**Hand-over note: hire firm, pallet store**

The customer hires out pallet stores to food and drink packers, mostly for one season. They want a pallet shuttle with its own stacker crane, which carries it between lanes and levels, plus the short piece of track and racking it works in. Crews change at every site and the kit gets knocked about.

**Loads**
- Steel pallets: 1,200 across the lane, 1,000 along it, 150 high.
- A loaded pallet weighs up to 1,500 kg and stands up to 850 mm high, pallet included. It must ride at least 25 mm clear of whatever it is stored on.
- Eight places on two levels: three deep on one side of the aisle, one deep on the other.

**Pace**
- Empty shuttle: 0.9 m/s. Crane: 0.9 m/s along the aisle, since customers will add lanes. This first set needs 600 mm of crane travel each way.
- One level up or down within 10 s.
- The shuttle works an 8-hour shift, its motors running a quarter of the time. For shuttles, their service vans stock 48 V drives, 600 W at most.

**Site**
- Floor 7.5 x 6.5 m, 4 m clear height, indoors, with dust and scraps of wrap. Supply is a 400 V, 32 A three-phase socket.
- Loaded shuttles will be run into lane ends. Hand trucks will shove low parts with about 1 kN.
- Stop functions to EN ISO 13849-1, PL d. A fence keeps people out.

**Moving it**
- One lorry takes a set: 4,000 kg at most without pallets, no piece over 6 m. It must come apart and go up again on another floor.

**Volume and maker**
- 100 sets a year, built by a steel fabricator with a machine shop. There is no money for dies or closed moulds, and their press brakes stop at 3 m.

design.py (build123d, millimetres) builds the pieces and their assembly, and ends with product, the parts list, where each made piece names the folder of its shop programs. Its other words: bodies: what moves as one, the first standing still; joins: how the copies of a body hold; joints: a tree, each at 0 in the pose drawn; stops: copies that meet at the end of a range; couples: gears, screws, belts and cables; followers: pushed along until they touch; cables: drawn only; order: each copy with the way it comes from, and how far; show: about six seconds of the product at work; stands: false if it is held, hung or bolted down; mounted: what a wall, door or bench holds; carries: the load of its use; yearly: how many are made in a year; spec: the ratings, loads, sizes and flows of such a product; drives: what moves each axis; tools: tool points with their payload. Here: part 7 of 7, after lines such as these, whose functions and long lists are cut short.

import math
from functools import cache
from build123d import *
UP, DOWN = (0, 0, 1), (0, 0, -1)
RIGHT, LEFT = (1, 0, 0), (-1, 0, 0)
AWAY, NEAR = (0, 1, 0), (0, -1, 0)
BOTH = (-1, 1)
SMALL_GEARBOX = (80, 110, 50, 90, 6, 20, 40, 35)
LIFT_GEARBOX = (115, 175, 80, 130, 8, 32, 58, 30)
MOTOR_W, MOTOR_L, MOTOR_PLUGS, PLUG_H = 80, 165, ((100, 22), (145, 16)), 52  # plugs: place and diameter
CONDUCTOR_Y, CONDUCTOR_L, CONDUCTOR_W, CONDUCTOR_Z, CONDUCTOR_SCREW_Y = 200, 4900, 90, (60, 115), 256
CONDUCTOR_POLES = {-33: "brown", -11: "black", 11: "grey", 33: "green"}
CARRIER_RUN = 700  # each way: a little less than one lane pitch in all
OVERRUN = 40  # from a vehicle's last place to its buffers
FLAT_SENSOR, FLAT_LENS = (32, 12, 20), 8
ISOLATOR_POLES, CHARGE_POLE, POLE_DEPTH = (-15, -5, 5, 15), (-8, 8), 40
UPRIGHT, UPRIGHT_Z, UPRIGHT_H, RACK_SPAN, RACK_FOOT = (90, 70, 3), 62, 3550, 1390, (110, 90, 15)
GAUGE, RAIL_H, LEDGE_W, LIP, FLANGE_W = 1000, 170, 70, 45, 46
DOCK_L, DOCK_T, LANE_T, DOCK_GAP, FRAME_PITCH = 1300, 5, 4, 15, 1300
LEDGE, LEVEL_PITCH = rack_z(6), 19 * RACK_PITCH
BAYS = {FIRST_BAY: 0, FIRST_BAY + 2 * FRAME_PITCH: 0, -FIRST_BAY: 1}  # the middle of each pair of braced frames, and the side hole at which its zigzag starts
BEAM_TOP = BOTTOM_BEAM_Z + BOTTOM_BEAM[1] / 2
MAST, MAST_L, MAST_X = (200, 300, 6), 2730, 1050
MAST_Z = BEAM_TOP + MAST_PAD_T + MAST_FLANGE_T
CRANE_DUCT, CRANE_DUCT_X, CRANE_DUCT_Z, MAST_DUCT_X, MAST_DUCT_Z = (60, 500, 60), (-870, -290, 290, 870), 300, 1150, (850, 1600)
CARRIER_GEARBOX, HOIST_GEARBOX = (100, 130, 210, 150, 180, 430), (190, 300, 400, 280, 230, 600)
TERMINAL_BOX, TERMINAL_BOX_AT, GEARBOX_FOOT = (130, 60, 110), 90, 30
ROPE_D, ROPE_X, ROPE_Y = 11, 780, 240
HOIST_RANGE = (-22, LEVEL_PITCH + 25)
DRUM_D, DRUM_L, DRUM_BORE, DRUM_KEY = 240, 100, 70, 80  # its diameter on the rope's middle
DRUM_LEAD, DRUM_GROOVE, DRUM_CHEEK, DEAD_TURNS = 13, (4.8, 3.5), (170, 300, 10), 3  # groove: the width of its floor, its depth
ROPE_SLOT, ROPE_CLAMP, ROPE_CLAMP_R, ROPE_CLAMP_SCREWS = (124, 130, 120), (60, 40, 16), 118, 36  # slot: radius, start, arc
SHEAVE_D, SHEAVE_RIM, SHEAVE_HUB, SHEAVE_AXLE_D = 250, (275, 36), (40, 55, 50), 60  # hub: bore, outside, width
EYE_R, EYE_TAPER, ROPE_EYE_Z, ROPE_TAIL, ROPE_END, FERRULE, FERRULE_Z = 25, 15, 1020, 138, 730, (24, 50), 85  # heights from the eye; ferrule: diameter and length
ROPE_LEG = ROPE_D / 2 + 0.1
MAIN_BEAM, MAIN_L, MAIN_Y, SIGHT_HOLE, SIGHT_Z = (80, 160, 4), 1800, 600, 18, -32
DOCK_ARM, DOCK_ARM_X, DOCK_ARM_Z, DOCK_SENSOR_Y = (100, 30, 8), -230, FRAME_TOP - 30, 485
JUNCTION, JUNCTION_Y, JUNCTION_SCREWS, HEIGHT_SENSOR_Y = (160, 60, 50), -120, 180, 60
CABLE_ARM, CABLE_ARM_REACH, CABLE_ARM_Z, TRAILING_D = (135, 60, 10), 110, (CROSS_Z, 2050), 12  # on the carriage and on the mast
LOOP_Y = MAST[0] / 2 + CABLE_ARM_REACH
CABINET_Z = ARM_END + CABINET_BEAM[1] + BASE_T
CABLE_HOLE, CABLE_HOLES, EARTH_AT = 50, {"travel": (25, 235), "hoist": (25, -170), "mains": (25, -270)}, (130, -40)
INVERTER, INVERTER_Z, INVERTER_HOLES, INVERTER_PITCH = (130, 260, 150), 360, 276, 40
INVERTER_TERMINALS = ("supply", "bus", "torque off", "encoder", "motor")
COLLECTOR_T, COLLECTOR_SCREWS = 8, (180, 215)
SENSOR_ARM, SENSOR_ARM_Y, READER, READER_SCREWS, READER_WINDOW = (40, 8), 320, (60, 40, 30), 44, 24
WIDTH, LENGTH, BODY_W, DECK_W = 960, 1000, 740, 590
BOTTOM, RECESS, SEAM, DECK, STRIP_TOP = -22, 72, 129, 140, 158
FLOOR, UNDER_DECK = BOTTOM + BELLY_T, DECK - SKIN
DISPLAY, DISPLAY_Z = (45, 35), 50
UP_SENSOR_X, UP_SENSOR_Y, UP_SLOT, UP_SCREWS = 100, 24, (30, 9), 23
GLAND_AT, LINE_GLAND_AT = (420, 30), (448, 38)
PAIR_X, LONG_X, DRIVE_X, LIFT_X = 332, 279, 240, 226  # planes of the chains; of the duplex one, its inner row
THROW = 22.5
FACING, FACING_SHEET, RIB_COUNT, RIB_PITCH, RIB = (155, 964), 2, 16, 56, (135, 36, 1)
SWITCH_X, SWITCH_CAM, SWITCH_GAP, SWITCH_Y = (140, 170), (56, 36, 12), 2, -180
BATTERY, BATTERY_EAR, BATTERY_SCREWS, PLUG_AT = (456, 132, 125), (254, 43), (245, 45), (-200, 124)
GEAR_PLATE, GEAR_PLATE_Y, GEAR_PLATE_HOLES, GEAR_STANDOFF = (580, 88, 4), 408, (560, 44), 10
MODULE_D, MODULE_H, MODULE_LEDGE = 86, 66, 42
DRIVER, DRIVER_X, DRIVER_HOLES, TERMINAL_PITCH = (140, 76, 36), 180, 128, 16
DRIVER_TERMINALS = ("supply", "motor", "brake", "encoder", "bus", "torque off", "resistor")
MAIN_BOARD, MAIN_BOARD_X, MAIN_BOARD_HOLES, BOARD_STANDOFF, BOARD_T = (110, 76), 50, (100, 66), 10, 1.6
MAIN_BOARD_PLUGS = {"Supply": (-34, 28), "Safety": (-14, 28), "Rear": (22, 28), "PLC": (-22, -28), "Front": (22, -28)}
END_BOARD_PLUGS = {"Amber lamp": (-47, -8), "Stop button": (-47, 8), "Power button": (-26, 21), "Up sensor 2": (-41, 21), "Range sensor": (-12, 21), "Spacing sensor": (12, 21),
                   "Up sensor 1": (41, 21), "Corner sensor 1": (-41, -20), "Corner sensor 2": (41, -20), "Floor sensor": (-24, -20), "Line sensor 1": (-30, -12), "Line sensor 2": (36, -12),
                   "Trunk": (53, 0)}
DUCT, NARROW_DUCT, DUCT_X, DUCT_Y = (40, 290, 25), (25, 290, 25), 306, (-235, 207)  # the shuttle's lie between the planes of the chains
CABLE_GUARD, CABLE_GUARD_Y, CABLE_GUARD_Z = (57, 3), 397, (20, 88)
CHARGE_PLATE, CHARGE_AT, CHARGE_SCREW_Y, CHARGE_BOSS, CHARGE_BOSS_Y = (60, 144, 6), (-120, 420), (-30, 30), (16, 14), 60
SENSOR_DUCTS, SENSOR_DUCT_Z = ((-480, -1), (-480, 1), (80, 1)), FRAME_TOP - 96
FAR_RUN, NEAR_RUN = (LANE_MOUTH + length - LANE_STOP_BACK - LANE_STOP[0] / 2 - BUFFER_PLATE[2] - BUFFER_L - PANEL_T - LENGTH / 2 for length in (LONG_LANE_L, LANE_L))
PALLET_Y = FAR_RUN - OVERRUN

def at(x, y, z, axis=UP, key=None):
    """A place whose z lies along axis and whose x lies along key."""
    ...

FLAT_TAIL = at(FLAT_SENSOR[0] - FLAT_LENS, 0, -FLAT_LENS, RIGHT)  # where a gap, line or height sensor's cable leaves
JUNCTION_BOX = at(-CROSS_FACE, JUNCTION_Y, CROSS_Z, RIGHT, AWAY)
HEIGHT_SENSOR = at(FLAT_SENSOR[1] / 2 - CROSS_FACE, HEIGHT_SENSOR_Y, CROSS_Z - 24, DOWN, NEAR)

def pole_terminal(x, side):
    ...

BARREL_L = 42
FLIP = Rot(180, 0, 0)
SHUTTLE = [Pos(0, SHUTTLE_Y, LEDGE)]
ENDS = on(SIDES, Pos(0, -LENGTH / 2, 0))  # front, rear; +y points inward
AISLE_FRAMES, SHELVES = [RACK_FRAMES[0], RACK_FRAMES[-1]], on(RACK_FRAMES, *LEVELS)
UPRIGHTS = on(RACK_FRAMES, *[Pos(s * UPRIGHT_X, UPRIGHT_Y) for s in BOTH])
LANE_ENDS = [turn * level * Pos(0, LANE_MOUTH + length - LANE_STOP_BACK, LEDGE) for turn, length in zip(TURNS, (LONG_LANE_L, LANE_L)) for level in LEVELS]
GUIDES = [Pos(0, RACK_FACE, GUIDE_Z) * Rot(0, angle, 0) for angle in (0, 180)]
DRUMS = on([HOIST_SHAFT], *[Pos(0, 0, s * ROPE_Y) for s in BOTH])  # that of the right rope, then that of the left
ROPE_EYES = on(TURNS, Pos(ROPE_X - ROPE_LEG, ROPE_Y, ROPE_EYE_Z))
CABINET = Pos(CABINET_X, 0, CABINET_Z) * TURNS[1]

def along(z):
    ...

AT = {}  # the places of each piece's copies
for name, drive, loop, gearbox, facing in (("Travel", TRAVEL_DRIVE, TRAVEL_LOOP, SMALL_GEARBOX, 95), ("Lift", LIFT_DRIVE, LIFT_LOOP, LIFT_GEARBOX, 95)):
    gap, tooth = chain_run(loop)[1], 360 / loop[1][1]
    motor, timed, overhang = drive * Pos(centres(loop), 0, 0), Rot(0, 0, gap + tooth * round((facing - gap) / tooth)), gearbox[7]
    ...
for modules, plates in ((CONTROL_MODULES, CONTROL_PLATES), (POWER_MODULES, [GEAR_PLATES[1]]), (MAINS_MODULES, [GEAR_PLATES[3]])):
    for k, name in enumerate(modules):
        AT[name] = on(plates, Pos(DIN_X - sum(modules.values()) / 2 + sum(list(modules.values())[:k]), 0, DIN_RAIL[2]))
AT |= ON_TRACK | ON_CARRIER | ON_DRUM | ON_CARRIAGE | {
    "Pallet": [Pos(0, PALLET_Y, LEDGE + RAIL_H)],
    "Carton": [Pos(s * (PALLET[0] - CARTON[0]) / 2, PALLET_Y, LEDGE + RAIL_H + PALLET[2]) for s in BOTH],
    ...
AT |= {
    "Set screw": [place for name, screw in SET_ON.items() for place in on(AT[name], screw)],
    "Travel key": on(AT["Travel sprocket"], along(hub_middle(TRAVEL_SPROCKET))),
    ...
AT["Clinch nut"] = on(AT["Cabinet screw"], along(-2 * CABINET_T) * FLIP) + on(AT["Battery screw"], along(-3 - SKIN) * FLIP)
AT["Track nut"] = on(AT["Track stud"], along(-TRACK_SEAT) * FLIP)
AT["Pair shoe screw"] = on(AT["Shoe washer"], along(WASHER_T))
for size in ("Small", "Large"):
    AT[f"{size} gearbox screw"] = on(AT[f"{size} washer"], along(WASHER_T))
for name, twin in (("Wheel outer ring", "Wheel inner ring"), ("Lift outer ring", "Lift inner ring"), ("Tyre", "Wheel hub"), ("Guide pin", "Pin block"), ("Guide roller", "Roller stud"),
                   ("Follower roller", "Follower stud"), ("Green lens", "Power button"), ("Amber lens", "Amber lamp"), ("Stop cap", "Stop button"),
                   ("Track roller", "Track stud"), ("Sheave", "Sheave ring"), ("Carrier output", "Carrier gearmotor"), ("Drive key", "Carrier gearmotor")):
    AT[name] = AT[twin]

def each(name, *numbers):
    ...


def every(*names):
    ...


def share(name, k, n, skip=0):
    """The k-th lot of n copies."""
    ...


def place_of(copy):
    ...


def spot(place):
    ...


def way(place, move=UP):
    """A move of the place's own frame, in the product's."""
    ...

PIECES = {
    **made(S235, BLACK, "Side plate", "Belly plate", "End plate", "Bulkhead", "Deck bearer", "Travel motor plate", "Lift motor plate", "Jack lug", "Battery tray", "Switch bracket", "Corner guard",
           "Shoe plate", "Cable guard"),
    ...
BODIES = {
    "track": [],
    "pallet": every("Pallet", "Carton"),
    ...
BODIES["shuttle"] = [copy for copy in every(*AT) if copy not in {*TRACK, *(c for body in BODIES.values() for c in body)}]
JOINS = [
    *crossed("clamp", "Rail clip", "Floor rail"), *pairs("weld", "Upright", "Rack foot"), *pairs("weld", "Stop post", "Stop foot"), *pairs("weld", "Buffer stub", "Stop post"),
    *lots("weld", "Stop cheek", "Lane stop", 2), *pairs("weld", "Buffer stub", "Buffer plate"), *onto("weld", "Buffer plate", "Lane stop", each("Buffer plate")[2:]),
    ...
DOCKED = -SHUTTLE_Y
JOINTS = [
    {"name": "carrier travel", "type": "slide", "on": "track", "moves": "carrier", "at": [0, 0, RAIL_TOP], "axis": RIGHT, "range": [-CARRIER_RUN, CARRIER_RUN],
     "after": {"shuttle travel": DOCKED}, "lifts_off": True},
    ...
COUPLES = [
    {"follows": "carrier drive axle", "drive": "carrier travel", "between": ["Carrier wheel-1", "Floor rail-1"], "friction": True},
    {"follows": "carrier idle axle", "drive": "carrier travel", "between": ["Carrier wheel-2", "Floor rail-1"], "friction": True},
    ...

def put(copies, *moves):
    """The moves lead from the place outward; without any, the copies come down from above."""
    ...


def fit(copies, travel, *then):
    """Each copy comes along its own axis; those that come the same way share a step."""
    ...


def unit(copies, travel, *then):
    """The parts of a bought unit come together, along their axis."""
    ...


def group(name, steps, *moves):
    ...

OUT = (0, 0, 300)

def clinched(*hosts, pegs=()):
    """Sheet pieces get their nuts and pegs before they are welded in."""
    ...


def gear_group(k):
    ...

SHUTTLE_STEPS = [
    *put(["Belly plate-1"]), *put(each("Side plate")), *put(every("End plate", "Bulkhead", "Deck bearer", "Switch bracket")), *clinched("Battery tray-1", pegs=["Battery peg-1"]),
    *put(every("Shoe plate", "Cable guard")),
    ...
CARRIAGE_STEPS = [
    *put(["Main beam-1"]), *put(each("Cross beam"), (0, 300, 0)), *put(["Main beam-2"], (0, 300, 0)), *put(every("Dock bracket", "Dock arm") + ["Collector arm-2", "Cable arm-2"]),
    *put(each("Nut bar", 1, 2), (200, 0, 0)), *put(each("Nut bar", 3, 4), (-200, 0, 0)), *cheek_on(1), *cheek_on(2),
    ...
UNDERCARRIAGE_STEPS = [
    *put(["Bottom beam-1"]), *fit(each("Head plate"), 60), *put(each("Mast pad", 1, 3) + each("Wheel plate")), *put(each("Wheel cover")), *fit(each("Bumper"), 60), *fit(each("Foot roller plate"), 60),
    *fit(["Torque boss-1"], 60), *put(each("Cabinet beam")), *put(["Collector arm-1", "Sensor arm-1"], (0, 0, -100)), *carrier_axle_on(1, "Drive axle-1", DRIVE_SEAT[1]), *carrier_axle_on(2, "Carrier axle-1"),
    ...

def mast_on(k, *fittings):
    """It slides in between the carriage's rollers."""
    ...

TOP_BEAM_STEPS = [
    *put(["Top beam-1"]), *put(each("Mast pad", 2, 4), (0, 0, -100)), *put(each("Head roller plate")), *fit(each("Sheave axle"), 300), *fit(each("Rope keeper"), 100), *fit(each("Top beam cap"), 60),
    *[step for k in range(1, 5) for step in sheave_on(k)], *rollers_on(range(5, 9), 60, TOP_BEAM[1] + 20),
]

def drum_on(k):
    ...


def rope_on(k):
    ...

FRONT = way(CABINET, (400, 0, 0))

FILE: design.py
CABINET_STEPS = [
    *put(["Base plate-1"]), *put(each("Gear rail")), *clinched(*each("Cabinet end"), "Cabinet roof-1"), *put(each("Grommet"), (0, 0, -40)), *fit(["Earth washer-1"], 40, FRONT), *fit(["Earth screw-1"], 40, FRONT),
    *put(["Antenna-2"]), *[step for parts in (("Stop button-3", "Stop cap-3"), ("Stop button-4", "Stop cap-4"), ("Power button-3", "Green lens-3")) for step in unit(list(parts), 80)],
    *fit(each("Lamp nut", 7, 8, 9), 60, FRONT), *fit(["Mains switch-1"], -45, FRONT), *fit(["Switch knob-2"], 40),
    *[step for k in (3, 4) for step in group(f"gear {k}", gear_group(k), FRONT) + fit(share("Plate screw", k, 4), 300)], *fit(each("Inverter"), 300), *fit(each("Inverter screw"), 300),
    *fit(each("Cabinet panel"), 60), *fit(each("Cabinet screw"), 40),
]

# The carriage stands on blocks until its ropes are made fast
CRANE_STEPS = [
    *group("undercarriage", UNDERCARRIAGE_STEPS, (0, 0, 900)), *group("carriage", CARRIAGE_STEPS, (0, 0, 900)),
    *mast_on(1, *fit(["Hoist bed-1"], 60)), *mast_on(2, *put(["Cable arm-1", *each("Crane duct", 5, 6)], (0, 200, 0)), *fit(["Trailing gland-1"], 60)),
    *group("top beam", TOP_BEAM_STEPS), *fit(share("Mast screw", 2, 6) + share("Mast screw", 4, 6), 60),
    *group("hoist", put(["Hoist gearmotor-1", "Hoist output-1"]) + drum_on(1) + drum_on(2), (600, 0, 0)), *fit(each("Hoist screw"), 60), *rope_on(1), *rope_on(2),
    *fit(each("Cheek panel"), 60, (0, -1200, 0)), *fit(each("Cheek panel screw"), 40), *group("cabinet", CABINET_STEPS), *fit(each("Base screw"), 60),
]


def upright_on(k, *moves):
    return group(f"upright {k}", put([f"Rack foot-{k}"]) + put([f"Upright-{k}"]) + fit([f"Levelling foot-{k}"], -100) + fit([f"Levelling nut-{k}"], 80, way(UPRIGHTS[k - 1], (0, 100, 0))), *moves)


def side_frame_on(y, side):
    """Two uprights and their braces are bolted up on the floor, and stood up as one."""
    here = lambda *names: [copy for copy in every(*names) if side * place_of(copy).position.X > 0 and abs(place_of(copy).position.Y - y) < FRAME_PITCH / 2]
    first, second = (int(copy.split("-")[1]) for copy in here("Upright"))
    steps = upright_on(first) + put(here("Level brace", "Brace"), (0, 200, 0)) + upright_on(second, (0, 200, 0))
    return group(f"side frame {first}", steps + fit(here("Brace screw"), 60, (0, 0, UPRIGHT_H)) + fit(here("Brace nut"), 60), (0, 0, 500))


def beam_screws(k, frame):
    """They come in by the uprights' open backs, beside the braces."""
    return [step for n, s in enumerate(BOTH, 2 * k - 1) for step in fit(share("Beam screw", n, 2), 20, *[way(frame, move) for move in ((20 * s, 0, 0), (0, 80, 0), (300 * s, 0, 0))])]


def upper_beam_on(k):
    return group(f"upper beam {k}", put([f"Upper beam-{k}"]) + put(share("Lane bracket", k, 2) + share("Knee plate", k, 2)), way(SHELVES[k - 1], (0, -200, 0))) + beam_screws(k, SHELVES[k - 1])


def lower_beam_on(k):
    out = way(AISLE_FRAMES[k - 1], (0, -200, 0))
    steps = put([f"Lower beam-{2 * k}"]) + put([f"Lower beam-{2 * k - 1}"], out) + put(share("Beam connector", k, 2), out)
    return group(f"lower beam {k}", steps, out) + beam_screws(len(SHELVES) + k, AISLE_FRAMES[k - 1])


def floor_frame_on(k):
    pieces = [*share("Floor bar", k, 2), f"Floor strut-{k}", f"Floor spar-{k}", f"Floor diagonal-{k}"]
    return group(f"floor frame {k}", [step for piece in pieces for step in put([piece])])


def end_stop_on(k):
    return group(f"end stop {k}", put([f"Stop foot-{k}"]) + put([f"Stop post-{k}"]) + fit([f"Buffer stub-{k}"], 60) + fit([f"Buffer plate-{k}"], 60))


def lane_stop_on(k):
    steps = put([f"Lane stop-{k}"]) + put(share("Stop cheek", k, 2)) + fit(share("Buffer plate", k, 2, 2), 60)
    return group(f"lane stop {k}", steps) + fit(share("Cheek screw", k, 6), 80, OUT, way(LANE_ENDS[k - 1], (0, 500, 0)))


def guide_on(k):
    return group(f"pallet guide {k}", put([f"Pallet guide-{k}"]) + put(share("Guide rib", k, 2), way(GUIDES[k - 1], (200, 0, 0))), way(GUIDES[k - 1], (-200, 0, 0)))


def portal_on(k):
    return group(f"portal {k}", put([f"Portal tie-{k}"]) + fit(share("Portal plate", k, 2), -60))


def all_on(steps, name):
    """The same steps for each copy of a piece."""
    return [step for k in range(1, len(AT[name]) + 1) for step in steps(k)]


ORDER = [
    *put(every("Sleeper", "Zone flag", "Tape carrier")), *put(["Floor rail-1"]), *put(each("Rail clip")), *fit(each("Rail screw"), 60), *all_on(end_stop_on, "Stop post"), *fit(["Code tape-1"], 30),
    *put(["Conductor rail-1"]), *fit(each("Conductor screw"), 150), *put(["Line feed-1"], (60, 0, 0)), *all_on(floor_frame_on, "Floor strut"),
    *[step for y in BAYS for side in BOTH for step in side_frame_on(y, side)], *all_on(upper_beam_on, "Upper beam"), *lower_beam_on(1), *lower_beam_on(2),
    *fit(each("Lane mark"), 40), *put(every("Long lane rail", "Lane rail")), *fit(each("Web screw")[4:] + each("Lip screw")[4:], 60), *all_on(lane_stop_on, "Lane stop"), *fit(each("Buffer"), 60),
    *all_on(guide_on, "Pallet guide"), *fit(each("Guide screw"), 40), *fit(each("Guide nut"), 20, (0, 0, 150), (0, 150, 0)), *group("crane", CRANE_STEPS, (0, 0, UPRIGHT_H + 200)),
    *group("head rail", put(["Head rail-1"]) + all_on(portal_on, "Portal tie") + fit(each("Head rail screw"), 100) + fit(each("Head rail nut"), 40)), *fit(each("Portal screw"), 100),
    *group("shuttle", SHUTTLE_STEPS, (0, 0, 400), (0, -2900, 0)), *put(["Pallet-1"]), *put(each("Carton")),
]

# Cables

def via(frame, *points):
    return [(frame * Pos(point)).position for point in points]


def cable(body, d, colour, corners):
    """A cable laid straight from corner to corner, with bends of a little over three diameters."""
    ways = [(b - a).normalized() for a, b in zip(corners, corners[1:])]
    stations = [(corners[0], ways[0])]
    for corner, before, after in zip(corners[1:], ways, ways[1:]):
        cut = 3.2 * d * math.tan(math.radians(before.get_angle(after)) / 2)
        stations += [(corner - before * cut, before), (corner + after * cut, after)]
    stations.append((corners[-1], ways[-1]))
    return {"d": d, "finish": f"{colour} rubber", "through": [[body, [round(v, 2) for v in p], [round(v, 3) for v in w]] for p, w in stations]}


def terminal(name, k, n, side):
    """The n-th terminal on one ledge of a rail module."""
    return place_of(f"{name}-{k}") * Pos(4.3 + 9 * n, 34 * side, MODULE_LEDGE - 2)


def driver_terminal(k, name):
    return place_of(f"Driver-{k}") * Pos(TERMINAL_PITCH * (DRIVER_TERMINALS.index(name) - len(DRIVER_TERMINALS) // 2), 22, DRIVER[2] + 9)


def unit_terminal(name, n):
    """The charger's or the power supply's input, remote input or output."""
    return place_of(f"{name}-1") * Pos(TERMINAL_PITCH * n, 22, DRIVER[2] + 9)


def main_pole(name, n):
    return place_of(f"{name}-1") * pole_terminal(ISOLATOR_POLES[n], 1)


def charge_pole(n):
    return place_of("Main switch-1") * pole_terminal(CHARGE_POLE[n], -1)


def board_plug(k, name):
    return place_of(f"Interface board-{k}") * Pos(*MAIN_BOARD_PLUGS[name], BOARD_T)


def end_plug(k, name):
    return place_of(f"End board-{k}") * Pos(*END_BOARD_PLUGS[name], BOARD_T)


def motor_plug(name, gearbox, n, side):
    """The mouth of an angled plug on a motor."""
    z, d = MOTOR_PLUGS[n]
    return place_of(f"{name} gearmotor-1") * at(side * d / 2, -PLUG_H, -gearbox[1] - z, (side, 0, 0))


def lead(place, rise):
    """Out of a terminal: straight, or as (aside, rise) to pass its neighbours."""
    return via(place, (0, 0, 0), (0, *rise) if isinstance(rise, tuple) else (0, 0, rise))


def link(body, d, colour, start, end, rise, *between):
    """From one terminal to another; on one plate it loops over at the height rise."""
    return cable(body, d, colour, [*lead(start, rise[0]), *between, *reversed(lead(end, rise[1]))])


def power_cables():
    """The wiring on the shuttle's power plate."""
    return [link("shuttle", 6, "red", terminal("Breaker", 1, 0, 1), terminal("Fuse", 1, 1, 1), 2 * [(8, 30)]),
            link("shuttle", 6, "red", terminal("Fuse", 1, 2, -1), terminal("Contactor", 1, 4, -1), (22, 22)),
            link("shuttle", 6, "red", terminal("Contactor", 1, 4, 1), driver_terminal(2, "supply") * Pos(-3.5, 4), ((-8, 52), (-4, 54.5))),
            link("shuttle", 6, "black", terminal("Breaker", 1, 2, 1), driver_terminal(2, "supply") * Pos(-3.5, -4), ((-8, 60), (-4, 62.5))),
            link("shuttle", 3, "red", terminal("Fuse", 1, 1, -1), terminal("Converter", 1, 1, -1), 2 * [(6.5, 10)]),
            link("shuttle", 3, "black", terminal("Breaker", 1, 2, 1) * Pos(0, 6), terminal("Converter", 1, 1, 1), ((6, 9), (12, 9)))]


def control_cables(body, k):
    """The wiring on a control plate; the short loops lie against the modules."""
    return [link(body, 4, "grey", terminal("PLC", k, 8, 1), terminal("Input module", k, 2, 1), 2 * [(-6, 14)]),
            link(body, 4, "grey", terminal("PLC", k, 6, 1), terminal("Radio", k, 1, 1), 2 * [(-6, 20)]),
            link(body, 4, "yellow", terminal("Radio", k, 2, 1), terminal("Safety relay", k, 3, 1), 2 * [(-6, 14)]),
            link(body, 4, "yellow", terminal("PLC", k, 5, 1), terminal("Safety relay", k, 4, 1), 2 * [(-6, 25)]),
            link(body, 5, "yellow", terminal("Safety relay", k, 6, 1), board_plug(k, "Safety"), ((-5, 18), (-12, 58))),
            link(body, 6, "grey", terminal("PLC", k, 8, -1), board_plug(k, "PLC"), ((-9, 22), (-14, 62)))]


def end_cables(k):
    end = ENDS[k - 1]
    lamps = [link("shuttle", 3, "grey", button_tail(f"{name}-{k}"), end_plug(k, name), (11, 36.4)) for name in ("Power button", "Stop button", "Amber lamp")]
    ups = [cable("shuttle", 3, "black", [*via(end, (s * (UP_SENSOR_X - UP_SCREWS - 6), 28, 126), (s * 40, 28, 126)), *reversed(lead(end_plug(k, f"Up sensor {n}"), 13.4))]) for n, s in enumerate(BOTH, 1)]
    corners = [link("shuttle", 4, "black", place_of(f"Corner sensor-{2 * k - 2 + n}") * along(-BARREL_L) * FLIP, end_plug(k, f"Corner sensor {n}"), (30, 17.4),
                    *via(end, (s * 400, LENGTH / 2 - GLAND_AT[0], GLAND_AT[1]), (s * 300, LENGTH / 2 - GLAND_AT[0], GLAND_AT[1]), (s * 300, 32, GLAND_AT[1]))) for n, s in ((1, 1), (2, -1))]
    floor = link("shuttle", 4, "black", sensor_tail(f"Floor sensor-{k}"), end_plug(k, "Floor sensor"), (20, 28))
    ahead = [link("shuttle", 3, "black", place_of(f"{name}-{k}") * at(FLAT_LENS, 0, -FLAT_SENSOR[2], DOWN), end_plug(k, name), (14, 32.4)) for name in ("Range sensor", "Spacing sensor")]
    y, z = LENGTH / 2 - LINE_GLAND_AT[0], LINE_GLAND_AT[1]
    lines = [link("shuttle", 3, "black", place_of(f"Line sensor-{2 * k - 2 + n}") * FLAT_TAIL, end_plug(k, f"Line sensor {n}"), (22, 23.4), *via(end, (s * 290, y, z), (s * 260, 38, z)))
             for n, s in ((1, 1), (2, -1))]
    return [*lamps, *ups, *corners, floor, *ahead, *lines]


def across_bay(y, *places):
    """Under the rear cover, from before one place to before the other."""
    return via(SHUTTLE[0], *[(place.position.X, y, PLUG_AT[1]) for place in places])


def ducted(x, layer, z):
    """From the rear bay to the front one: down behind a cable guard, through the ducts of one side, and up behind the other guard."""
    y, low, inboard = CABLE_GUARD_Y + 14 - 7 * layer, FLOOR + 6 + 10 * layer, math.copysign(DRIVE_X - 15, x)
    return via(SHUTTLE[0], (inboard, y, z), (x, y, z), (x, y, low), (x, -y, low), (x, -y, z), (inboard, -y, z))


def inverter_terminal(k, name, x=0):
    return place_of(f"Inverter-{k}") * Pos(x, INVERTER_PITCH * (len(INVERTER_TERMINALS) // 2 - INVERTER_TERMINALS.index(name)), INVERTER[2] + 9)


def through_floor(hole, dx, dy, z):
    """Down through one of the cabinet's grommets, to the height z."""
    x, y, _ = (CABINET * Pos(*CABLE_HOLES[hole])).position
    return [Vector(x + dx, y + dy, CABINET_Z + 60), Vector(x + dx, y + dy, z)]


def motor_gland(name, gearbox, x, y, z, out):
    """On a gearmotor's terminal box, from the middle of its lid's first edge."""
    return place_of(f"{name} gearmotor-1") * at(gearbox[1] + TERMINAL_BOX_AT + x, gearbox[4] / 2 + TERMINAL_BOX[1] + y, z, out)


def hoist_cable(d, colour, name, aside, dx, dy, z, entry):
    """From the hoist's inverter, through the ducts on the bottom beam, and up beside the gearbox."""
    gland, down = motor_gland("Hoist", HOIST_GEARBOX, *entry, -TERMINAL_BOX[2] / 2, DOWN), through_floor("hoist", dx, dy, z)
    y = down[1].Y
    return link("carrier", d, colour, inverter_terminal(1, name, aside), gland, (72, y - gland.position.Y), *down, Vector(gland.position.X, y, z))


def joined(*cables):
    """One cable out of stretches that lie on different bodies."""
    return {**cables[0], "through": [station for stretch in cables for station in stretch["through"]]}


def bow(body, d, finish, frame, radius, angles, lead=0):
    """A stretch that lies round the frame's z axis."""
    places = [frame * Rot(0, 0, angle) * Pos(radius, 0, lead * angle / 360) for angle in angles]
    return {"d": d, "finish": finish, "through": [[body, spot(place), way(place, AWAY if angles[0] < angles[-1] else NEAR)] for place in places]}


def trailing_cable():
    """Up the left mast, down in a hanging loop, and into the carriage's junction box."""
    high, low = (place.position for place in AT["Trailing gland"])
    box, down, duct = JUNCTION_BOX * at(0, JUNCTION[1] / 2, JUNCTION[2] / 2, AWAY), through_floor("hoist", 0, 11, BEAM_TOP - 20), MAST[0] / 2 + CRANE_DUCT[2] / 2
    climb = [Vector(-MAST_DUCT_X, y, z) for y, z in ((down[1].Y, down[1].Z), (down[1].Y, MAST_Z + 40), (duct, MAST_Z + 160), (duct, high.Z + 80))]
    fixed = cable("carrier", TRAILING_D, "black", [*lead(terminal("Terminal block", 1, 5, -1), 50.5), *down, *climb, high + (0, 0, 80), high - (0, 0, 20)])
    loop = bow("carriage", TRAILING_D, "black", at((high.X + low.X) / 2, LOOP_Y, low.Z - 40, NEAR), (low.X - high.X) / 2, range(180, 361, 45))
    return joined(fixed, loop, cable("carriage", TRAILING_D, "black", [low - (0, 0, 20), low + (0, 0, 80), *reversed(lead(box, low.Z + 80 - box.position.Z))]))


def hoist_rope(k):
    """From its clamp through the cheek's slot, round the drum, up the mast and over two sheaves, and down to the length that has the eye."""
    drum, steel = DRUMS[k - 1], "blackened steel"
    head, fall = (at(*place_of(sheave).position, NEAR) for sheave in share("Sheave", k, 2))
    clamped = [["drum", spot(place_of(f"Rope clamp-{k}") * Pos(0, s * (ROPE_CLAMP[1] / 2 + 4), ROPE_D / 2)), way(place_of(f"Rope clamp-{k}"), NEAR)] for s in (1, -1)]
    turns = bow("drum", ROPE_D, steel, drum, DRUM_D / 2, range(360 * DEAD_TURNS + 90, 0, -45), DRUM_LEAD)
    slot = [bow("drum", ROPE_D, steel, drum * along(z), ROPE_SLOT[0], [ROPE_SLOT[1] + arc]) for z, arc in (((DRUM_L + DRUM_CHEEK[2]) / 2, ROPE_SLOT[2] / 2), ((DRUM_L - ROPE_D) / 2, 0))]
    return joined({"d": ROPE_D, "finish": steel, "through": clamped}, *slot, turns,
                  {"through": [["carrier", spot(drum * Pos(DRUM_D / 2, 0)), UP]]}, bow("carrier", ROPE_D, steel, head, SHEAVE_D / 2, (0, 45, 90)), bow("carrier", ROPE_D, steel, fall, SHEAVE_D / 2, (90, 135, 180)),
                  {"through": [["carriage", spot(ROPE_EYES[k - 1] * Pos(ROPE_LEG, 0, ROPE_END)), DOWN]]})


def along_beam(end, lane, x):
    """From x on a main beam, through its ducts, along the left cross beam, and up into the junction box."""
    z, y, turn = SENSOR_DUCT_Z + 11 - 7 * lane, end * (MAIN_Y - MAIN_BEAM[0] / 2 - 17), 40 - 9 * lane
    gland = (JUNCTION_BOX * Pos(end * JUNCTION[0] / 4, -JUNCTION[1] / 2, turn)).position
    return [Vector(x, y, z), Vector(gland.X, y, z), Vector(gland.X, gland.Y, z), gland]


def gap_cable(k, end, lane):
    """From a gap sensor through its main beam, and down to the ducts."""
    hole, tail = place_of(f"Beam grommet-{2 * k}").position, place_of(f"Gap sensor-{k}") * FLAT_TAIL
    run = along_beam(end, lane, hole.X)
    return cable("carriage", 4, "black", [*lead(tail, abs(hole.X - tail.position.X)), Vector(hole.X, run[0].Y, hole.Z), *run])


def button_tail(copy):
    return place_of(copy) * along(-42) * FLIP


def sensor_tail(copy):
    return place_of(copy) * along(-BARREL_L) * FLIP


# Shuttle supply
#   48 V, 50 A fused: battery > plug > main switch > breaker > fuse > contactor > lift driver > travel driver, in 6 mm2; the motors take 40 A at their peak, one at a time, and brake into the battery
#   24 V, 5 A: a 15 A branch of the fuse block > converter > interface board > PLC, radio, safety relay, end boards; 5 V, 0.2 A: a regulator on each end board, for its digits
#   The main switch in the rear end takes a padlock. The two power buttons lie in series in the converter's remote input, so that either end switches off
#   A dead shuttle is towed by its eye: the travel brake slips at about 1.5 kN, and the eye bears 3.4
#   Charging, 10 A, while the shuttle is docked: charge plate > the main switch's third pole > the fuse block's other 15 A branch > breaker > main switch > battery. The plate's diode keeps its strips dead at other times
#   Travel motor and lift motor, with their brakes: motor and brake outputs of their drivers, one 9 cable each; their encoders: one 6 cable each
#   Drivers: CAN from the PLC. Lift switches: input module. Lamps, range, spacing, up, corner and floor sensors: end board > trunk cable > interface board > PLC
#   The range sensor slows the shuttle before a stored pallet, and the spacing sensor sets the next one down 100 from it; nearer than 85 that one reads no room
#   The floor sensors home the encoder on the edges of the racking's beams. Line sensors: end board > trunk cable > interface board > safety relay, one channel each
#   Both contacts of both stop buttons, and the radio's stop link from the carrier, go in two channels to the safety relay. It takes the drivers' torque off and drops the contactor,
#   whose mirror contact it reads before each start; the brakes close. The torque-off cables also bring 24 V for the drivers' logic, so that the encoders keep their count
# Crane supply
#   400 V three-phase, 25 A: line feed > conductor rail > collector > terminal block > mains switch > breaker > contactor > both inverters, in 4 mm2; the hoist takes 17 A at its peak, the travel 8.
#   The earth core goes from the terminal block to its own screw in the cabinet's floor, and on to both motors in their cables
#   Hoist motor and travel motor, with their brakes and thermistors: motor outputs of their inverters, one 12 and one 10 cable; their encoders: one 7 cable each. The inverters brake into the mains
#   Fuses of 4 A > charger > trailing cable > junction box > charge collector; and > power supply > 24 V, 5 A > interface board > PLC, radio, safety relay. The PLC turns the charger on while the shuttle is docked
#   The mains switch on the roof takes a padlock. The power button beside it works the power supply's remote input; a link in the other plug stands for the second one
#   Inverters: CAN from the PLC. Code reader: input module; it gives the carrier's place whatever the wheel slips. Zone switches and end switch: safety relay
#   Lane, dock and gap sensors and the height sensor: junction box > trailing cable > terminal block > safety relay. The height sensor's reading also goes from the terminal block to the input module
#   Over 0.55 m/s on the zone flag's teeth takes the travel's torque off, and so does the end switch 20 before the buffers; from there the carrier can only creep back
#   The height sensor measures down to the bottom beam. The hoist's brake closes 10 before either stop, at overspeed, and when sensor and encoder differ by 20, as they do with a slack rope
#   The two stop buttons on the roof work as the shuttle's: they drop the contactor, close both brakes, and stop the shuttle too by the radio's stop link
# The two safety relays let only crane or shuttle travel at a time, by the radios' two-channel enable links; a lost link stops both
#   The carrier has torque, and the hoist its full speed, only while the shuttle's travel has none, both gap beams are clear, and both dock sensors are covered or both are empty.
#   The gap beams rise at the dock's ends, from under the shuttle's path to the top rails, and see the towing eye and an overhanging load
#   The shuttle's travel has torque only while the carrier has none, and both lane sensors see their marks; it starts when the height sensor reads a level, all within 2 mm.
#   If the crane is to leave, the shuttle waits in the lane's first place. There it gets torque again only when both its line sensors see the marks on the main beam,
#   which proves that the dock stands at this lane and level
#   The ropes stretch as the shuttle rolls on, and shrink as it leaves. So the hoist keeps its torque while the shuttle crosses, and the PLC holds the dock level on the height sensor;
#   the safety relay stops both at over 20 mm/s, or 8 off the level
#   The relays check that each of these sensors goes dark at every move
# Each radio has its antenna outside the steel. Cables of several cores are drawn as one, and their ties are left out
CABLES = [
    *[cable("shuttle", 6, colour, [start.position, *across_bay(y, start, main_pole("Main switch", n)), *reversed(lead(main_pole("Main switch", n), 36))])
      for s, n, y, colour in ((1, 0, 344, "black"), (-1, 1, 352, "red")) for start in [place_of("Battery plug-1") * at(s * 8, 28, 0, AWAY)]],
    *[link("shuttle", 6, colour, main_pole("Main switch", n), terminal("Breaker", 1, pole, -1), (36, (aside, 84.5)), *across_bay(GEAR_PLATE_Y - 34 + aside, main_pole("Main switch", n)))
      for n, pole, aside, colour in ((2, 2, -8, "black"), (3, 0, 0, "red"))],
    *power_cables(), *control_cables("shuttle", 1), *end_cables(1), *end_cables(2),
    *[link("shuttle", 6, colour, driver_terminal(2, "supply") * Pos(3.5, dy), driver_terminal(1, "supply") * Pos(0, -dy), [(aside, z - 37) for aside in asides], *ducted(DUCT_X + dx, layer, z))
      for dx, layer, z, dy, asides, colour in ((-4, 0, 60, 4, (-22, -22), "red"), (4, 1, 70, -4, (-23, -21), "black"))],
    link("shuttle", 9, "orange", driver_terminal(1, "motor"), motor_plug("Travel", SMALL_GEARBOX, 0, -1), (75, 120)),
    link("shuttle", 6, "green", driver_terminal(1, "encoder"), motor_plug("Travel", SMALL_GEARBOX, 1, -1), (75, 120)),
    link("shuttle", 9, "orange", driver_terminal(2, "motor"), motor_plug("Lift", LIFT_GEARBOX, 0, -1), (68, 70), *via(SHUTTLE[0], (-79, 350, 105), (-79, 270, 105))),
    link("shuttle", 6, "green", driver_terminal(2, "encoder"), motor_plug("Lift", LIFT_GEARBOX, 1, -1), (80, 70), *via(SHUTTLE[0], (-124, 370, 117), (-124, 335, 107), (-124, 270, 107))),
    link("shuttle", 5, "violet", terminal("PLC", 1, 4, 1), driver_terminal(1, "bus"), ((-12, 64.5), (-14, 67))),
    link("shuttle", 5, "violet", driver_terminal(2, "bus"), terminal("PLC", 1, 2, 1), ((-15, 40), 37.5), *ducted(-DUCT_X, 0, 77)),
    link("shuttle", 5, "grey", terminal("Converter", 1, 4, -1), board_plug(1, "Supply"), (31, 71), *ducted(6.5 - DUCT_X, 0, 70.5)),
    link("shuttle", 5, "yellow", terminal("Contactor", 1, 5, -1), terminal("Safety relay", 1, 5, -1), (36.5, 36.5), *ducted(4 - DUCT_X, 1, 76)),
    link("shuttle", 5, "yellow", driver_terminal(2, "torque off"), terminal("Safety relay", 1, 6, -1), ((-21, 47), 42.5), *ducted(-4 - DUCT_X, 1, 82)),
    link("shuttle", 5, "yellow", terminal("Safety relay", 1, 5, 1), driver_terminal(1, "torque off"), ((-9, 56), (-17, 54))),
    link("shuttle", 6, "grey", end_plug(2, "Trunk"), board_plug(1, "Rear"), (21, 90),
         *via(SHUTTLE[0], *[(-7 - DUCT_X, y, z) for y, z in ((464, DISPLAY_Z), (464, FLOOR + 6), (-440, FLOOR + 6), (-440, 81))], (-200, -440, 90))),
    cable("shuttle", 6, "grey", [*lead(end_plug(1, "Trunk"), 36), *reversed(lead(board_plug(1, "Front"), 50.4))]),
    *[link("shuttle", 4, "black", sensor_tail(f"Lift switch-{k}"), terminal("Input module", 1, k - 1, 1), (18, 84.5), *via(SHUTTLE[0], (x, -140, 124))) for k, x in enumerate(SWITCH_X, 1)],
    link("shuttle", 3, "red", place_of("Charge plate-1") * Pos(3, CHARGE_BOSS_Y, CHARGE_BOSS[1]), charge_pole(0), (14, 38), *via(SHUTTLE[0], (-80, 457, 6))),
    link("shuttle", 3, "red", charge_pole(1), terminal("Fuse", 1, 2, 1), (30, 16.5), *via(SHUTTLE[0], (-110, 457, 14), (-110, 457, 56))),
    link("shuttle", 3, "black", place_of("Charge plate-1") * Pos(-3, CHARGE_BOSS_Y, CHARGE_BOSS[1]), terminal("Breaker", 1, 3, 1), (64, 16.5)),
    link("shuttle", 3, "black", place_of("Antenna-1"), terminal("Radio", 1, 3, 1), (114, 52.5)),
    *[cable("track", 6, colour, via(place_of("Line feed-1") * Pos(0, y, CONDUCTOR_Z[1]), (0, 0, -8), (-40, 0, -8), (-70, 0, -25))) for y, colour in CONDUCTOR_POLES.items()],
    hoist_rope(1), hoist_rope(2), trailing_cable(), *control_cables("carrier", 2),
    link("carrier", 10, "black", place_of("Collector-1") * Pos(20, 25, COLLECTOR_SCREWS[1] + 12), terminal("Terminal block", 1, 2, -1), (40, 50.5),
         *reversed(through_floor("mains", 8, -8, CABINET_Z - 90)), *via(CABINET, (25, -193, 190))),
    link("carrier", 10, "black", terminal("Terminal block", 1, 5, 1), main_pole("Mains switch", 0), (85, 48.5)),
    link("carrier", 10, "black", main_pole("Mains switch", 3), terminal("Mains breaker", 1, 2, 1), (48.5, 85)),
    link("carrier", 5, "green", terminal("Terminal block", 1, 0, -1), place_of("Earth screw-1") * along(4), (155.5, 100)),
    link("carrier", 10, "black", terminal("Mains breaker", 1, 3, -1), terminal("Mains contactor", 1, 1, -1), (40, 40)),
    link("carrier", 5, "black", terminal("Mains breaker", 1, 5, -1), terminal("Mains fuse", 1, 3, -1), (20, 20)),
    *[link("carrier", 10, "black", terminal("Mains contactor", 1, n, 1), inverter_terminal(k, "supply"), (rise + 107.5, rise)) for k, n, rise in ((1, 1, 34), (2, 4, 34))],
    link("carrier", 6, "black", terminal("Mains fuse", 1, 3, 1), unit_terminal("Power supply", -1), (45, 47.5)),
    link("carrier", 6, "black", terminal("Mains fuse", 1, 1, 1), unit_terminal("Charger", -1), (56, (-14, 58.5))),
    link("carrier", 5, "grey", unit_terminal("Power supply", 1), board_plug(2, "Supply"), (70, 107.5)),
    link("carrier", 5, "yellow", terminal("Mains contactor", 1, 5, 1), terminal("Safety relay", 2, 0, -1), (36, 36)),
    *[link("carrier", 5, "violet", inverter_terminal(k, "bus", -30), terminal("PLC", 2, n, -1), (rise, rise + 107.5)) for k, n, rise in ((1, 0, 20), (2, 2, 58))],
    *[link("carrier", 5, "yellow", inverter_terminal(k, "torque off", 30), terminal("Safety relay", 2, k - 1, 1), (68, 175.5)) for k in (1, 2)],
    link("carrier", 5, "grey", terminal("Terminal block", 1, 1, 1), unit_terminal("Charger", 1), (110, 112.5)),
    link("carrier", 7, "grey", terminal("Terminal block", 1, 3, 1), terminal("Safety relay", 2, 1, -1), ((6, 60), 60)),
    link("carrier", 4, "grey", terminal("Terminal block", 1, 0, 1), terminal("Input module", 2, 1, -1), (35, 35)),
    link("carrier", 4, "grey", terminal("PLC", 2, 4, 1), unit_terminal("Charger", 0), ((20, 45), (32, 47.5))),
    *[link("carrier", 5, "grey", button_tail(button), board_plug(2, plug) * Pos(dx, 0), (drop, rise))
      for button, plug, dx, drop, rise in (("Stop button-3", "Rear", 0, 40, 150), ("Stop button-4", "Front", 8, 60, 170), ("Power button-3", "Front", -8, 40, 195))],
    link("carrier", 3, "black", place_of("Antenna-2"), terminal("Radio", 2, 0, 1), (60, 60)),
    hoist_cable(12, "orange", "motor", 30, 4, -12, CRANE_DUCT_Z + 12, (35, -16)), hoist_cable(7, "green", "encoder", -30, -12, -4, CRANE_DUCT_Z - 12, (95, -40)),
    *[link("carrier", d, colour, inverter_terminal(2, name, 30 * s), gland, (60, 60), *through_floor("travel", 0, -9 * s, gland.position.Z))
      for d, colour, name, s in ((10, "orange", "motor", -1), (7, "green", "encoder", 1)) for gland in [motor_gland("Carrier", CARRIER_GEARBOX, 0, -20, 9 * s, LEFT)]],
    *[link("carrier", d, "black", tail, terminal(module, 2, n, -1), (out, rise), Vector(tail.position.X, SENSOR_ARM_Y - 36 + dy, 240), *reversed(through_floor("mains", dx, dy, CABINET_Z - 110)),
           *via(CABINET, (rise - 25.5, -215, 90 + dy), (rise - 25.5, -120, 90 + dy)))
      for d, tail, module, n, out, rise, dx, dy in (
          (4, sensor_tail("Zone switch-1"), "Safety relay", 3, 20, 129, -13, -3), (4, sensor_tail("Zone switch-2"), "Safety relay", 5, 20, 97, 4, 8), (4, sensor_tail("End switch-1"), "Safety relay", 4, 20, 123, -6, 1),
          (5, place_of("Code reader-1") * at(READER[0] / 2, 0, -READER[2] / 2, RIGHT), "Input module", 0, 20, 117, -6, 12))],
    cable("carriage", 6, "grey", [*lead(place_of("Charge collector-1") * at(sum(COLLECTOR_SCREWS) / 2, -25, CHARGE_PLATE[0] / 2, NEAR), 36), *along_beam(1, 3, CHARGE_AT[0])]),
    *[cable("carriage", 4, "black", [*lead(sensor_tail(f"Lane sensor-{k}"), 25), *along_beam(end, lane, x)]) for k, end, lane, x in ((1, -1, 0, -325), (2, 1, 2, 260))],
    *[cable("carriage", 4, "black", [*lead(sensor_tail(f"Dock sensor-{k}"), 33 + 7 * lane), *along_beam(end, lane, DOCK_ARM_X - 50)]) for k, end, lane in ((2, 1, 1), (1, -1, 2))],
    gap_cable(2, 1, 0), gap_cable(1, -1, 1), cable("carriage", 4, "black", lead(HEIGHT_SENSOR * FLAT_TAIL, (HEIGHT_SENSOR * FLAT_TAIL).position.Y - JUNCTION_Y - JUNCTION[0] / 2)),
]


def lifting(angle):
    rise = THROW * (1 - math.cos(math.radians(angle))) + STRIP_TOP - RAIL_H
    return {"move": {"lift": angle, "pallet": round(max(0, rise + 0.8), 1)}, "seconds": 0.18, "steady": True}


product = {
    "name": "Pallet shuttle with twin-mast stacker crane",
    "yearly": 100,
    "pieces": PIECES,
    "bodies": BODIES,
    "joins": JOINS,

    "joints": JOINTS,
    "couples": COUPLES,
    # Each strip lies on two rollers, which rise together; the rear one is named
    "followers": [{"joint": "right strip", "between": ["Spine-1", "Follower roller-4"], "toward": -1}, {"joint": "left strip", "between": ["Spine-2", "Follower roller-3"], "toward": -1}],
    "stops": [{"joint": "carrier travel", "at": CARRIER_RUN, "between": ["Bumper-2", "Buffer-1"]}, {"joint": "carrier travel", "at": -CARRIER_RUN, "between": ["Bumper-1", "Buffer-2"]},
              {"joint": "hoist", "at": HOIST_RANGE[0], "between": ["Cross beam-1", "Carriage buffer-1"]}, {"joint": "hoist", "at": HOIST_RANGE[1], "between": ["Roller block-2", "Hoist stop-1"]},
              {"joint": "shuttle travel", "at": DOCKED + FAR_RUN, "between": ["End panel-2", "Buffer-3"]}, {"joint": "shuttle travel", "at": DOCKED - NEAR_RUN, "between": ["End panel-1", "Buffer-7"]}],
    # Carrier: 14.6 N m x 19 x 0.95 on a 250 wheel. Hoist: 36.2 N m x 96 x 0.9 on 240 drums. Shuttle: 1.9 N m x 18.8 x 0.9 on 120 wheels. Lift: the gearbox's 260 N m x 1.79 x 0.96.
    "drives": [{"joint": "carrier travel", "by": ["Carrier gearmotor-1", "Carrier output-1"], "rated": 2100, "peak": 3400, "speed": 990, "brake": True},
               {"joint": "hoist", "by": ["Hoist gearmotor-1", "Hoist output-1"], "rated": 26000, "peak": 39000, "speed": 190, "brake": True},
               {"joint": "shuttle travel", "by": ["Travel gearmotor-1", "Travel output-1"], "rated": 535, "peak": 1600, "speed": 1000, "brake": True},
               {"joint": "lift", "by": ["Lift gearmotor-1", "Lift output-1"], "rated": 446, "peak": 715, "speed": 50, "brake": True}],
    "tools": [{"on": f"Strip facing-{k}", "at": spot(place_of(f"Strip facing-{k}") * along(RIB[2])), "payload_kg": 750} for k in (1, 2)],
    "carries": [{"on": each("Strip facing"), "newtons": 14700}],
    "cables": CABLES,
    "order": ORDER,
    "show": [{"move": {"shuttle travel": DOCKED}, "seconds": 0.4}, {"move": {"carrier travel": OVERRUN - CARRIER_RUN, "hoist": LEVEL_PITCH / 2}, "seconds": 1},
             {"move": {"carrier travel": 0, "hoist": LEVEL_PITCH}, "seconds": 1}, {"move": {"shuttle travel": DOCKED + OVERRUN - NEAR_RUN}, "seconds": 0.7}, {"move": {"shuttle travel": DOCKED}, "seconds": 0.7},
             {"move": {"hoist": 0}, "seconds": 1.2}, {"move": {"shuttle travel": DOCKED + PALLET_Y}, "seconds": 1.4}, *map(lifting, (60, 90, 120, 150, 180, 180, 150, 120, 90, 60, 0)),
             {"move": {"shuttle travel": 0}, "seconds": 1.3}],
    # Wheels, cranks, ropes and drums are open. The store's fence keeps people off them, and is left out
    "stands": False,
    "mounted": every("Sleeper", "Stop foot", "Zone flag", "Tape carrier", "Floor bar", "Levelling foot"),  # by floor anchors, which are left out
    # Volts, watts and hours are the shuttle's; the crane takes up to 9 kW at 400 V from the conductor rail
    "spec": {"grams": 3460000, "volts": 48, "watts": 600, "run_hours": 8,
             "work": [{"drive": "lift", "by": "motor", "out": "right strip", "travel": 2 * THROW, "newtons": 14700, "rated": 446000}]},
}
